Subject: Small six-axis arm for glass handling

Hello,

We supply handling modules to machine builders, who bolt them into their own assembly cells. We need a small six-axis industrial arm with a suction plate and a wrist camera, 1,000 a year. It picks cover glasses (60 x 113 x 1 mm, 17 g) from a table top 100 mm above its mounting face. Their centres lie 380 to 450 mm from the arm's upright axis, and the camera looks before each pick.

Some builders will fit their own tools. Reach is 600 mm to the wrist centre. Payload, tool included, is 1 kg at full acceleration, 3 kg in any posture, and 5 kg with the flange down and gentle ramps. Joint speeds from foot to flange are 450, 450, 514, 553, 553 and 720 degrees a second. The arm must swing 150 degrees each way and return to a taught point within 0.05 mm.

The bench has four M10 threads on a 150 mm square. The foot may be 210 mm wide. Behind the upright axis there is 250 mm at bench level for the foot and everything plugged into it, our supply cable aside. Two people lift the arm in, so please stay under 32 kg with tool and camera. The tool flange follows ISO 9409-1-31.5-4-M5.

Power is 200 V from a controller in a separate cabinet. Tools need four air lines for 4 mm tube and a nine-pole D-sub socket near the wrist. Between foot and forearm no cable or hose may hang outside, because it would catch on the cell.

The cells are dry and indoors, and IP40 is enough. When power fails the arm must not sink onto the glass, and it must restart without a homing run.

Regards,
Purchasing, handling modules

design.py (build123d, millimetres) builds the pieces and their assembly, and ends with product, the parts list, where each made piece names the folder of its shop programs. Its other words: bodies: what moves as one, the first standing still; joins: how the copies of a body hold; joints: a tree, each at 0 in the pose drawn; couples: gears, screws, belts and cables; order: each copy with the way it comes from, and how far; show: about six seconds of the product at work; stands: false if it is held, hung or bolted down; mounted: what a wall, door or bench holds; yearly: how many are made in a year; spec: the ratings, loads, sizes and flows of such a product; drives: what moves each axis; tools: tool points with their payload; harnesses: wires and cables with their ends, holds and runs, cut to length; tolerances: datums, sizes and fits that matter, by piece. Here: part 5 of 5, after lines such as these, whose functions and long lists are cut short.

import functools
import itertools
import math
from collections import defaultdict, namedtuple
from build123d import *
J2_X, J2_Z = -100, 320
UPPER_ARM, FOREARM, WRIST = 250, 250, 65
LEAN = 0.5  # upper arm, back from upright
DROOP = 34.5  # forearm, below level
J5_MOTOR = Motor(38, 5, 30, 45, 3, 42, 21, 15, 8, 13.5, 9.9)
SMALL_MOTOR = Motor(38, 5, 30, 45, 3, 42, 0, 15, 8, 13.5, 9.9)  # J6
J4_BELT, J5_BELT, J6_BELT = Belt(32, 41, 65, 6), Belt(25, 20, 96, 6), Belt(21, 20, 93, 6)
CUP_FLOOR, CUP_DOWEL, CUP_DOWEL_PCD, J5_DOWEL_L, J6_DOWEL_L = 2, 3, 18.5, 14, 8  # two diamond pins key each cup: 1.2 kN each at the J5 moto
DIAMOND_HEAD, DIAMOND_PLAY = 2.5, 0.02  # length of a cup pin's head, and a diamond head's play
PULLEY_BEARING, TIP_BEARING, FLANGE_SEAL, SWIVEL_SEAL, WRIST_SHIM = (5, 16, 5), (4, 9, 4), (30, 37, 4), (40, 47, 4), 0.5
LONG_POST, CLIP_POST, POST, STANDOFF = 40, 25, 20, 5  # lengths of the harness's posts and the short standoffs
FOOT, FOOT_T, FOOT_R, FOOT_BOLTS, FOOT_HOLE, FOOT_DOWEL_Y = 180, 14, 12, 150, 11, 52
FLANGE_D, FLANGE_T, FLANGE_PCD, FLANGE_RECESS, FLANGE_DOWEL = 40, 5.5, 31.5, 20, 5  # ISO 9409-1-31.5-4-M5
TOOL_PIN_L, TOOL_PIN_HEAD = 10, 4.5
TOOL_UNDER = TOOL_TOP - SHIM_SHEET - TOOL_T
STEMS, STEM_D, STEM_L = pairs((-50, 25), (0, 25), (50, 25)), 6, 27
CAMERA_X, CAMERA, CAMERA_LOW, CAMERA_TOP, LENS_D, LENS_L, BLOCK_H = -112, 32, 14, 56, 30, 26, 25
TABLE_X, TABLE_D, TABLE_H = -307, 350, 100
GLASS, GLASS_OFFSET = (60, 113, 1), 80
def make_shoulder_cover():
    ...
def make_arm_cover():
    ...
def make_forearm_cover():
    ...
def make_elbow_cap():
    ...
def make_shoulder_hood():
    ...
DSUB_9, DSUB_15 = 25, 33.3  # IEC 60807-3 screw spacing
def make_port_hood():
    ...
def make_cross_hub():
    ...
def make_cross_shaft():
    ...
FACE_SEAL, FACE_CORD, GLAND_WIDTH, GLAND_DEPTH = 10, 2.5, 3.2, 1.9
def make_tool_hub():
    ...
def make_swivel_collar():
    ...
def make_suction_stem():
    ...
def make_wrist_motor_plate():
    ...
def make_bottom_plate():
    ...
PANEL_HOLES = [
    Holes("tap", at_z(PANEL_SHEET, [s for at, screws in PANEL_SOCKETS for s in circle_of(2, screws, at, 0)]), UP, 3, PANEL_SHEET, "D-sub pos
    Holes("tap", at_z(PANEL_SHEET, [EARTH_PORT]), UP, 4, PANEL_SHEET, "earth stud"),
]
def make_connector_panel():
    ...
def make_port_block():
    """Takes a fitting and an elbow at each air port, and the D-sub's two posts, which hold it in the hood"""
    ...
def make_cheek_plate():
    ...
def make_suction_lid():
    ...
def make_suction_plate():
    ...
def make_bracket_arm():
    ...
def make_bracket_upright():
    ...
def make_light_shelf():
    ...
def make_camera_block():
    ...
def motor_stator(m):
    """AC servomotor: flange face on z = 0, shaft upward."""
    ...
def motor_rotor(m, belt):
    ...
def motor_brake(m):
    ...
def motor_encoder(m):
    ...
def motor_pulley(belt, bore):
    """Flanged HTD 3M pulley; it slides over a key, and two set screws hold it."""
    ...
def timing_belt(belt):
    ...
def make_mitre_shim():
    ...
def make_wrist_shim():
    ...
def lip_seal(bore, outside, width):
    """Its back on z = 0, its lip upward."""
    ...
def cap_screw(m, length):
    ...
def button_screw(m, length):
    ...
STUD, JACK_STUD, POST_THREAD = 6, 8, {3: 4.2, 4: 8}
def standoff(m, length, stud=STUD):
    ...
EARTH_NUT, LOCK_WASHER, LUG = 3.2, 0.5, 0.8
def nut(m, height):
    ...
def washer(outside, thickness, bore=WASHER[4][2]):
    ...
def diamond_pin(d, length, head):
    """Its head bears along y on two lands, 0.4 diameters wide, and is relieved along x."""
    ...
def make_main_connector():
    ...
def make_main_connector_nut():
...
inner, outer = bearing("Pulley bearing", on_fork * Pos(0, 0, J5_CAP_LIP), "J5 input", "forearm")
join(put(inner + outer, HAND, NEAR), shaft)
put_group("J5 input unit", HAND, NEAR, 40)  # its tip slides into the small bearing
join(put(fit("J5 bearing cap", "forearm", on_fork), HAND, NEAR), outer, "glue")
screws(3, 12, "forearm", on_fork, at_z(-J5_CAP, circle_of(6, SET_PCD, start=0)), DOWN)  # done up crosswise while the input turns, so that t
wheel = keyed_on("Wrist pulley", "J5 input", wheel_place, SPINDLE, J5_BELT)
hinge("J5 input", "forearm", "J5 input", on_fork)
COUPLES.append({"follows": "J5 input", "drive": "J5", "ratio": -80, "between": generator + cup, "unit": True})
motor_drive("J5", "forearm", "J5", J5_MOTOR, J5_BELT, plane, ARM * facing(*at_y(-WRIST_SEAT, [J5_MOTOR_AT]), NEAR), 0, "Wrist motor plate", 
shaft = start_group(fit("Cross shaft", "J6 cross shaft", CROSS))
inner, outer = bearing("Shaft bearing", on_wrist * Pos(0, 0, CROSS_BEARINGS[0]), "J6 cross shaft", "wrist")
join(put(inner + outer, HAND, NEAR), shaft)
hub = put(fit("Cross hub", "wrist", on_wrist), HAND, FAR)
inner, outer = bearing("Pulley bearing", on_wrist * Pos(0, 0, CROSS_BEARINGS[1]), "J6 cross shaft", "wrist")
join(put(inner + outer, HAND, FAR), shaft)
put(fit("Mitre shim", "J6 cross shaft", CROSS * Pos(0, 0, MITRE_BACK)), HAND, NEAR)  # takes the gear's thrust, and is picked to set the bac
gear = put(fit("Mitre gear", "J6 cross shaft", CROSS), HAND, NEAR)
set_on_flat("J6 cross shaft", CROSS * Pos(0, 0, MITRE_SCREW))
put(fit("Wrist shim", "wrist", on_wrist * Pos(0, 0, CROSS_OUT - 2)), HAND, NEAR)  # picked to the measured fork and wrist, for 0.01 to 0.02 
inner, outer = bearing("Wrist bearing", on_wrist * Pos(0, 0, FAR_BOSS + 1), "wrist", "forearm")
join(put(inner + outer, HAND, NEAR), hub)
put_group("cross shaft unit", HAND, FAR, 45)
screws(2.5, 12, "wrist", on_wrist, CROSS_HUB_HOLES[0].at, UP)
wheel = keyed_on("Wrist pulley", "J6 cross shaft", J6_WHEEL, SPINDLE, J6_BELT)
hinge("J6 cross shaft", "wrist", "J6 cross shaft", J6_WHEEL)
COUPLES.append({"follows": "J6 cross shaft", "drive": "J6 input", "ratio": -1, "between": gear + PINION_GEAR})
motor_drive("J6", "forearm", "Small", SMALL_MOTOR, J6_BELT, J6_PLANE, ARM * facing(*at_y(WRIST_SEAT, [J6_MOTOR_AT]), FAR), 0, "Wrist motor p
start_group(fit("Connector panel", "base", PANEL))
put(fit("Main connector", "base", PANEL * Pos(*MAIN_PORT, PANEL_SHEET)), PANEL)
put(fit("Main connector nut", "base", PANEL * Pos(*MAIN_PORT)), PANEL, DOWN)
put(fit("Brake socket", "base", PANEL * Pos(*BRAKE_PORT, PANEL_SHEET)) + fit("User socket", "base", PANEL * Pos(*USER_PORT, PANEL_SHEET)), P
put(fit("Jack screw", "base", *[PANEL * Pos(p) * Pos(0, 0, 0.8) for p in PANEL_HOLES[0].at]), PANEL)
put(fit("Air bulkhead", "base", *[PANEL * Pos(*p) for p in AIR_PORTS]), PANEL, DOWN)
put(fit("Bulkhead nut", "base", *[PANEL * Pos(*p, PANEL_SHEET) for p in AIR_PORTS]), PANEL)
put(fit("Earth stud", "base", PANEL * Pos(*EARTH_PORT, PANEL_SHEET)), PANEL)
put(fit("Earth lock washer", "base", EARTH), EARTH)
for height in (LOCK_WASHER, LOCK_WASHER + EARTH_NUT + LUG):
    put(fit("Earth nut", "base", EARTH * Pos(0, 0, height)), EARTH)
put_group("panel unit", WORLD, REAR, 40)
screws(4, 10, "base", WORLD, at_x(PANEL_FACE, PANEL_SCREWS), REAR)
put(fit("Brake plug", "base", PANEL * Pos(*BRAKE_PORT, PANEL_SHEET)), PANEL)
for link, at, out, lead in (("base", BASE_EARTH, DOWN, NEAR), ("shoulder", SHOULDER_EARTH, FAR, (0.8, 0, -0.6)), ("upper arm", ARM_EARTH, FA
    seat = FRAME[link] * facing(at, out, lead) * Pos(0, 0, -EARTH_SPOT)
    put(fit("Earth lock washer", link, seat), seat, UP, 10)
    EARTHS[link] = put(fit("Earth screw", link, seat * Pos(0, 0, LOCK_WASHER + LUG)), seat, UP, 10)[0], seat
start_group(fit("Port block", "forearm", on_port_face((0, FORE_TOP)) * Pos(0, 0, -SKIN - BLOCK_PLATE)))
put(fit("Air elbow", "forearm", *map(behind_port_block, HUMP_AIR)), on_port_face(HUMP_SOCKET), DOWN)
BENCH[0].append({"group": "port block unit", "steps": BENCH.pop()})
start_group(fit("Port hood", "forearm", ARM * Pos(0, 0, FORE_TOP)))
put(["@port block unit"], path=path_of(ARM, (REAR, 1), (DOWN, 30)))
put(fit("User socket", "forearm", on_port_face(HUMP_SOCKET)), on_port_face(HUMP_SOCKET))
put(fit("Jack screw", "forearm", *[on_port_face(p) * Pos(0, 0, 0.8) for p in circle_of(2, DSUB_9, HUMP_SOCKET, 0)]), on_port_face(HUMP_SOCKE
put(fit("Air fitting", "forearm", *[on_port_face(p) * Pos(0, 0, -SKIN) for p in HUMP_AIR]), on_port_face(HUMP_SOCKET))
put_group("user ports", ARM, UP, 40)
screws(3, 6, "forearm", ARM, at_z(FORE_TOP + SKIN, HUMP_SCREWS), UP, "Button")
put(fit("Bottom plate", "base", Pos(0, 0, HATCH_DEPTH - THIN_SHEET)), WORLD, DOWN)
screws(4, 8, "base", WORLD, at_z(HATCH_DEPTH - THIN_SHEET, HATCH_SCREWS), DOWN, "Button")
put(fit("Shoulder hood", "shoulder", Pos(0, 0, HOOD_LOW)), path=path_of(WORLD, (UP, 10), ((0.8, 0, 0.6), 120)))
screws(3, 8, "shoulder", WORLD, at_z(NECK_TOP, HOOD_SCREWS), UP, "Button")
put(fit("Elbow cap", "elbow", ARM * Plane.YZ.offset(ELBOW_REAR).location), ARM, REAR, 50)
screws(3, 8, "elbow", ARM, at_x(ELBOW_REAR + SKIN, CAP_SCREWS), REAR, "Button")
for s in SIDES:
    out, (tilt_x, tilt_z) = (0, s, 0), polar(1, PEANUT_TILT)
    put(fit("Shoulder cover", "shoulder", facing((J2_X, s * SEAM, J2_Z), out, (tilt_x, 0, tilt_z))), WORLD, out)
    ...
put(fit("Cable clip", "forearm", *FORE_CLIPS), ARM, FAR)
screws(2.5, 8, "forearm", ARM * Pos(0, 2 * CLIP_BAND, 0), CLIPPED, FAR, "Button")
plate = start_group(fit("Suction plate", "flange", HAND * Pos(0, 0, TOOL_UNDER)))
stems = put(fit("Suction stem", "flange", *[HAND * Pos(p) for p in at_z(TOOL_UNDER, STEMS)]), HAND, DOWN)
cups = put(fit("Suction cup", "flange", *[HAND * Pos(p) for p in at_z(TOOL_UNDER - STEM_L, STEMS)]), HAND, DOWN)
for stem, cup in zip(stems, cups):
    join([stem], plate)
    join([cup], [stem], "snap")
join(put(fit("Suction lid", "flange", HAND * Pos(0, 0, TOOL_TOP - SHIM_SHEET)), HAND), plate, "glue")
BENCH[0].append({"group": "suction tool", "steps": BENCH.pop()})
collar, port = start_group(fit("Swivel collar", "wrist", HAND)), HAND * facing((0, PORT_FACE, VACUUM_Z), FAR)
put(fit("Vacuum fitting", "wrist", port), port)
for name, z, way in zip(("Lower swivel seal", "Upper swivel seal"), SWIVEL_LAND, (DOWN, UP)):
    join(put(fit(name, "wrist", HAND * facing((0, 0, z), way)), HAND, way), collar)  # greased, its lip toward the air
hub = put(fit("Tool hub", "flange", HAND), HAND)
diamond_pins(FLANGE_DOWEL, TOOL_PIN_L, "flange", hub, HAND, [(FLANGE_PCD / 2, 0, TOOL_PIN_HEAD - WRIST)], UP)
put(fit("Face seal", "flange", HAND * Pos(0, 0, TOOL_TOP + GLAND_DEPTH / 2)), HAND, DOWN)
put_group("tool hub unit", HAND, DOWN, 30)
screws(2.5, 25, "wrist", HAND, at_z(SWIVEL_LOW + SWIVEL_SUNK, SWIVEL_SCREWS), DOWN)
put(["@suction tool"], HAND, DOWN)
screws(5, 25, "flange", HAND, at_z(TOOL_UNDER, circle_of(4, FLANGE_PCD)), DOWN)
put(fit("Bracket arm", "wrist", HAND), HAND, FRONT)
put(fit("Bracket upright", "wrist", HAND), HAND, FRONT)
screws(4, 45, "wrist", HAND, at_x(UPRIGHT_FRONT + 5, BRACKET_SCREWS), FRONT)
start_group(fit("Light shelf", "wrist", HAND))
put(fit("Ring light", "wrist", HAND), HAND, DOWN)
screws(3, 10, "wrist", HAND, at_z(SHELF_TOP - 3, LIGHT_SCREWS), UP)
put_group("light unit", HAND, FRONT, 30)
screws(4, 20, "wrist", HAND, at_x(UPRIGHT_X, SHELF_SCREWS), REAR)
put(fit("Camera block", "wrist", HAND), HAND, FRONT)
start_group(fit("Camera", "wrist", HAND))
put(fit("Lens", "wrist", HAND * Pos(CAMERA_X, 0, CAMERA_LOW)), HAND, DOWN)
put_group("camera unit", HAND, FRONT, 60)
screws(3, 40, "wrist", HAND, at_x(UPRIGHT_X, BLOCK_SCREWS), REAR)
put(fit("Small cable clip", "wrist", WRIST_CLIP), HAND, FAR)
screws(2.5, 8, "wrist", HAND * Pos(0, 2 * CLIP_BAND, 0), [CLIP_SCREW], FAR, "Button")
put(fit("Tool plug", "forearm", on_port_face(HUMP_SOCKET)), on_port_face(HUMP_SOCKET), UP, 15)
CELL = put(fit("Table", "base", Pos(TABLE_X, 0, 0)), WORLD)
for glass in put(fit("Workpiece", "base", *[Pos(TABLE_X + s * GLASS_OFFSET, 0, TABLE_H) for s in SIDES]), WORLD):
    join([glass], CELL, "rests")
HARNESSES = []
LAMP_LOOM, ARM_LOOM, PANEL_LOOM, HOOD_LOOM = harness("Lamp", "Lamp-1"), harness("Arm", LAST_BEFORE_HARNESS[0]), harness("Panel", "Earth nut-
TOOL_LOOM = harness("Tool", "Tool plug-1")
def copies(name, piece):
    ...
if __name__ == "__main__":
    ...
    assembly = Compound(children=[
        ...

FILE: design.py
        *copies("Diamond pin 3x8", diamond_pin(CUP_DOWEL, J6_DOWEL_L, DIAMOND_HEAD)),  # Diamond pin 3x8
        *copies("Diamond pin 3x14", diamond_pin(CUP_DOWEL, J5_DOWEL_L, DIAMOND_HEAD)),  # Diamond pin 3x14
        *copies("J5 motor stator", motor_stator(J5_MOTOR)),  # J5 motor stator
        *copies("J5 motor encoder", motor_encoder(J5_MOTOR)),  # J5 motor encoder
        *copies("J5 motor rotor", motor_rotor(J5_MOTOR, J5_BELT)),  # J5 motor rotor
        *copies("J5 motor brake", motor_brake(J5_MOTOR)),  # J5 motor brake
        *copies("Wrist motor plate", make_wrist_motor_plate()),  # Wrist motor plate
        *copies("Motor pulley 25T", motor_pulley(J5_BELT, J5_MOTOR.shaft)),  # Motor pulley 25T
        *copies("J5 belt", timing_belt(J5_BELT)),  # J5 belt
        *copies("Cross shaft", make_cross_shaft()),  # Cross shaft
        *copies("Cross hub", make_cross_hub()),  # Cross hub
        *copies("Mitre shim", make_mitre_shim()),  # Mitre shim
        *copies("Wrist shim", make_wrist_shim()),  # Wrist shim
        *copies("Cap screw M2.5x12", cap_screw(2.5, 12)),  # Cap screw M2.5x12
        *copies("Motor pulley 21T", motor_pulley(J6_BELT, SMALL_MOTOR.shaft)),  # Motor pulley 21T
        *copies("J6 belt", timing_belt(J6_BELT)),  # J6 belt
        *copies("Connector panel", make_connector_panel()),  # Connector panel
        *copies("Main connector", make_main_connector()),  # Main connector
        *copies("Main connector nut", make_main_connector_nut()),  # Main connector nut
        *copies("Brake socket", dsub_socket(DSUB_15)),  # Brake socket
        *copies("User socket", dsub_socket(DSUB_9)),  # User socket
        *copies("Jack screw", standoff(3, STANDOFF, JACK_STUD)),  # Jack screw
        *copies("Air bulkhead", make_air_bulkhead()),  # Air bulkhead
        *copies("Bulkhead nut", make_bulkhead_nut()),  # Bulkhead nut
        *copies("Earth stud", button_screw(4, 12)),  # Earth stud
        *copies("Earth screw", button_screw(4, 8)),  # Earth screw
        *copies("Earth lock washer", washer(8, LOCK_WASHER)),  # Earth lock washer
        *copies("Earth nut", nut(4, EARTH_NUT)),  # Earth nut
        *copies("Brake plug", make_brake_plug()),  # Brake plug
        *copies("Port hood", make_port_hood()),  # Port hood
        *copies("Air fitting", make_air_fitting()),  # Air fitting
        *copies("Air elbow", make_air_elbow()),  # Air elbow
        *copies("Port block", make_port_block()),  # Port block
        *copies("Button screw M3x6", button_screw(3, 6)),  # Button screw M3x6
        *copies("Bottom plate", make_bottom_plate()),  # Bottom plate
        *copies("Button screw M4x8", button_screw(4, 8)),  # Button screw M4x8
        *copies("Shoulder hood", make_shoulder_hood()),  # Shoulder hood
        *copies("Button screw M3x8", button_screw(3, 8)),  # Button screw M3x8
        *copies("Elbow cap", make_elbow_cap()),  # Elbow cap
        *copies("Shoulder cover", make_shoulder_cover()),  # Shoulder cover
        *copies("Arm cover", make_arm_cover()),  # Arm cover
        *copies("Forearm cover", make_forearm_cover()),  # Forearm cover
        *copies("Cheek plate", make_cheek_plate()),  # Cheek plate
        *copies("Button screw M2.5x6", button_screw(2.5, 6)),  # Button screw M2.5x6
        *copies("Cable clip", p_clip(ARM_CLIP)),  # Cable clip
        *copies("Suction plate", make_suction_plate()),  # Suction plate
        *copies("Suction stem", make_suction_stem()),  # Suction stem
        *copies("Suction cup", make_suction_cup()),  # Suction cup
        *copies("Suction lid", make_suction_lid()),  # Suction lid
        *copies("Tool hub", make_tool_hub()),  # Tool hub
        *copies("Diamond pin 5x10", diamond_pin(FLANGE_DOWEL, TOOL_PIN_L, TOOL_PIN_HEAD)),  # Diamond pin 5x10
        *copies("Upper swivel seal", lip_seal(*SWIVEL_SEAL)),  # Upper swivel seal
        *copies("Lower swivel seal", lip_seal(*SWIVEL_SEAL)),  # Lower swivel seal
        *copies("Swivel collar", make_swivel_collar()),  # Swivel collar
        *copies("Vacuum fitting", make_vacuum_fitting()),  # Vacuum fitting
        *copies("Face seal", o_ring(FACE_SEAL, FACE_CORD)),  # Face seal
        *copies("Cap screw M5x25", cap_screw(5, 25)),  # Cap screw M5x25
        *copies("Bracket arm", make_bracket_arm()),  # Bracket arm
        *copies("Bracket upright", make_bracket_upright()),  # Bracket upright
        *copies("Cap screw M4x45", cap_screw(4, 45)),  # Cap screw M4x45
        *copies("Light shelf", make_light_shelf()),  # Light shelf
        *copies("Ring light", make_ring_light()),  # Ring light
        *copies("Cap screw M4x20", cap_screw(4, 20)),  # Cap screw M4x20
        *copies("Camera block", make_camera_block()),  # Camera block
        *copies("Camera", make_camera()),  # Camera
        *copies("Lens", make_lens()),  # Lens
        *copies("Cap screw M3x40", cap_screw(3, 40)),  # Cap screw M3x40
        *copies("Small cable clip", p_clip(BRACKET_CLIP)),  # Small cable clip
        *copies("Tool plug", make_tool_plug()),  # Tool plug
        *copies("Table", make_table()),  # Table
        *copies("Workpiece", make_workpiece()),  # Workpiece
    ])

# axis: rated and peak torque (N m), each the lesser of the reducer's own and of motor x ratio x 0.7; top speed (degrees a second)
# J4's hollow unit first takes 0.15 N m of its input's 0.41 to run empty at full speed, which leaves 9 N m for the 7.2
RATINGS = {"J1": (63, 137, 450), "J2": (63, 137, 450), "J3": (25, 56, 514), "J4": (7.2, 21.5, 553), "J5": (5.4, 19, 553), "J6": (3.7, 12, 720)}

def over(x, z):
    """J2, J3 and J5 that set the wrist centre at x, z with the flange down."""
    reach, rise = J2_X - x, z - J2_Z
    fold, aim = math.degrees(math.acos(math.hypot(reach, rise) / (UPPER_ARM + FOREARM))), math.degrees(math.atan2(rise, reach))
    j2, pitch = aim + fold - 90 - LEAN, aim - fold + DROOP
    return {"J2": round(j2, 2), "J3": round(pitch - j2, 2), "J5": round(-pitch, 2)}


PICK_Z = TABLE_H + GLASS[2] - TOOL_UNDER + STEM_L + 5.5
product = {
    "name": "Six-axis robot arm with suction plate and wrist camera",
    "yearly": 1000,
    "pieces": PIECES,
    "bodies": dict(BODIES),
    "joins": JOINS,
    "joints": JOINTS,
    "couples": COUPLES,
    "drives": [{"joint": axis, "by": list(MOTORS[axis][2:4]), "rated": rated, "peak": peak, "speed": speed, "brake": bool(MOTORS[axis][0].brake), **({"with": "J5"} if axis == "J6" else {})} for axis, (rated, peak, speed) in RATINGS.items()],
    "tools": [{"on": "Tool flange-1", "at": spot_of(HAND, (0, 0, -WRIST)), "payload_kg": 5}],  # the most, tool included, with the flange down and eased ramps; 3 kg in any posture, 1 kg at full acceleration
    "tolerances": {"together": [["J5 hub", "Wrist body"]]},  # their pin holes are drilled and reamed with the hub on its spigot, and the two are marked as a pair
    "harnesses": HARNESSES,
    "order": BENCH[0],
    "show": [
        {"move": over(TABLE_X - GLASS_OFFSET - CAMERA_X, PICK_Z + 170), "seconds": 0.8},  # the camera finds the glass
        {"move": over(TABLE_X - GLASS_OFFSET, PICK_Z + 60) | {"J6": 90}, "seconds": 0.6},
        {"move": over(TABLE_X - GLASS_OFFSET, PICK_Z), "seconds": 0.5},  # pick
        {"move": over(TABLE_X - GLASS_OFFSET, PICK_Z + 200), "seconds": 0.6},
        {"move": {"J1": 45, "J2": -15, "J3": 40, "J5": 10}, "seconds": 0.5},
        {"move": {"J1": 90, "J3": 55, "J4": 90, "J5": -10, "J6": -270}, "seconds": 0.9},  # present it
        {"move": {"J1": 45, "J3": 40, "J4": 0, "J5": 10, "J6": -90}, "seconds": 0.7},
        {"move": over(TABLE_X - GLASS_OFFSET, PICK_Z + 100) | {"J1": 0}, "seconds": 0.6},
        {"move": over(TABLE_X - GLASS_OFFSET, PICK_Z), "seconds": 0.5},  # place it, turned end for end
        {"move": {"J2": 0, "J3": 0, "J5": 0, "J6": 0}, "seconds": 0.8},
    ],
    "stands": False,
    "mounted": ["Base-1", *CELL],  # the base is bolted down, the table only stands
    "spec": {
        "grams": 27000 + 1000,  # the arm, and an estimate for tool and camera
        "volts": 200,
        "ip": 40,
        "mates": [["Tool flange-1", f"PCD {FLANGE_PCD}"], ["Base-1", f"holes {FOOT_BOLTS}"]],
    },
}
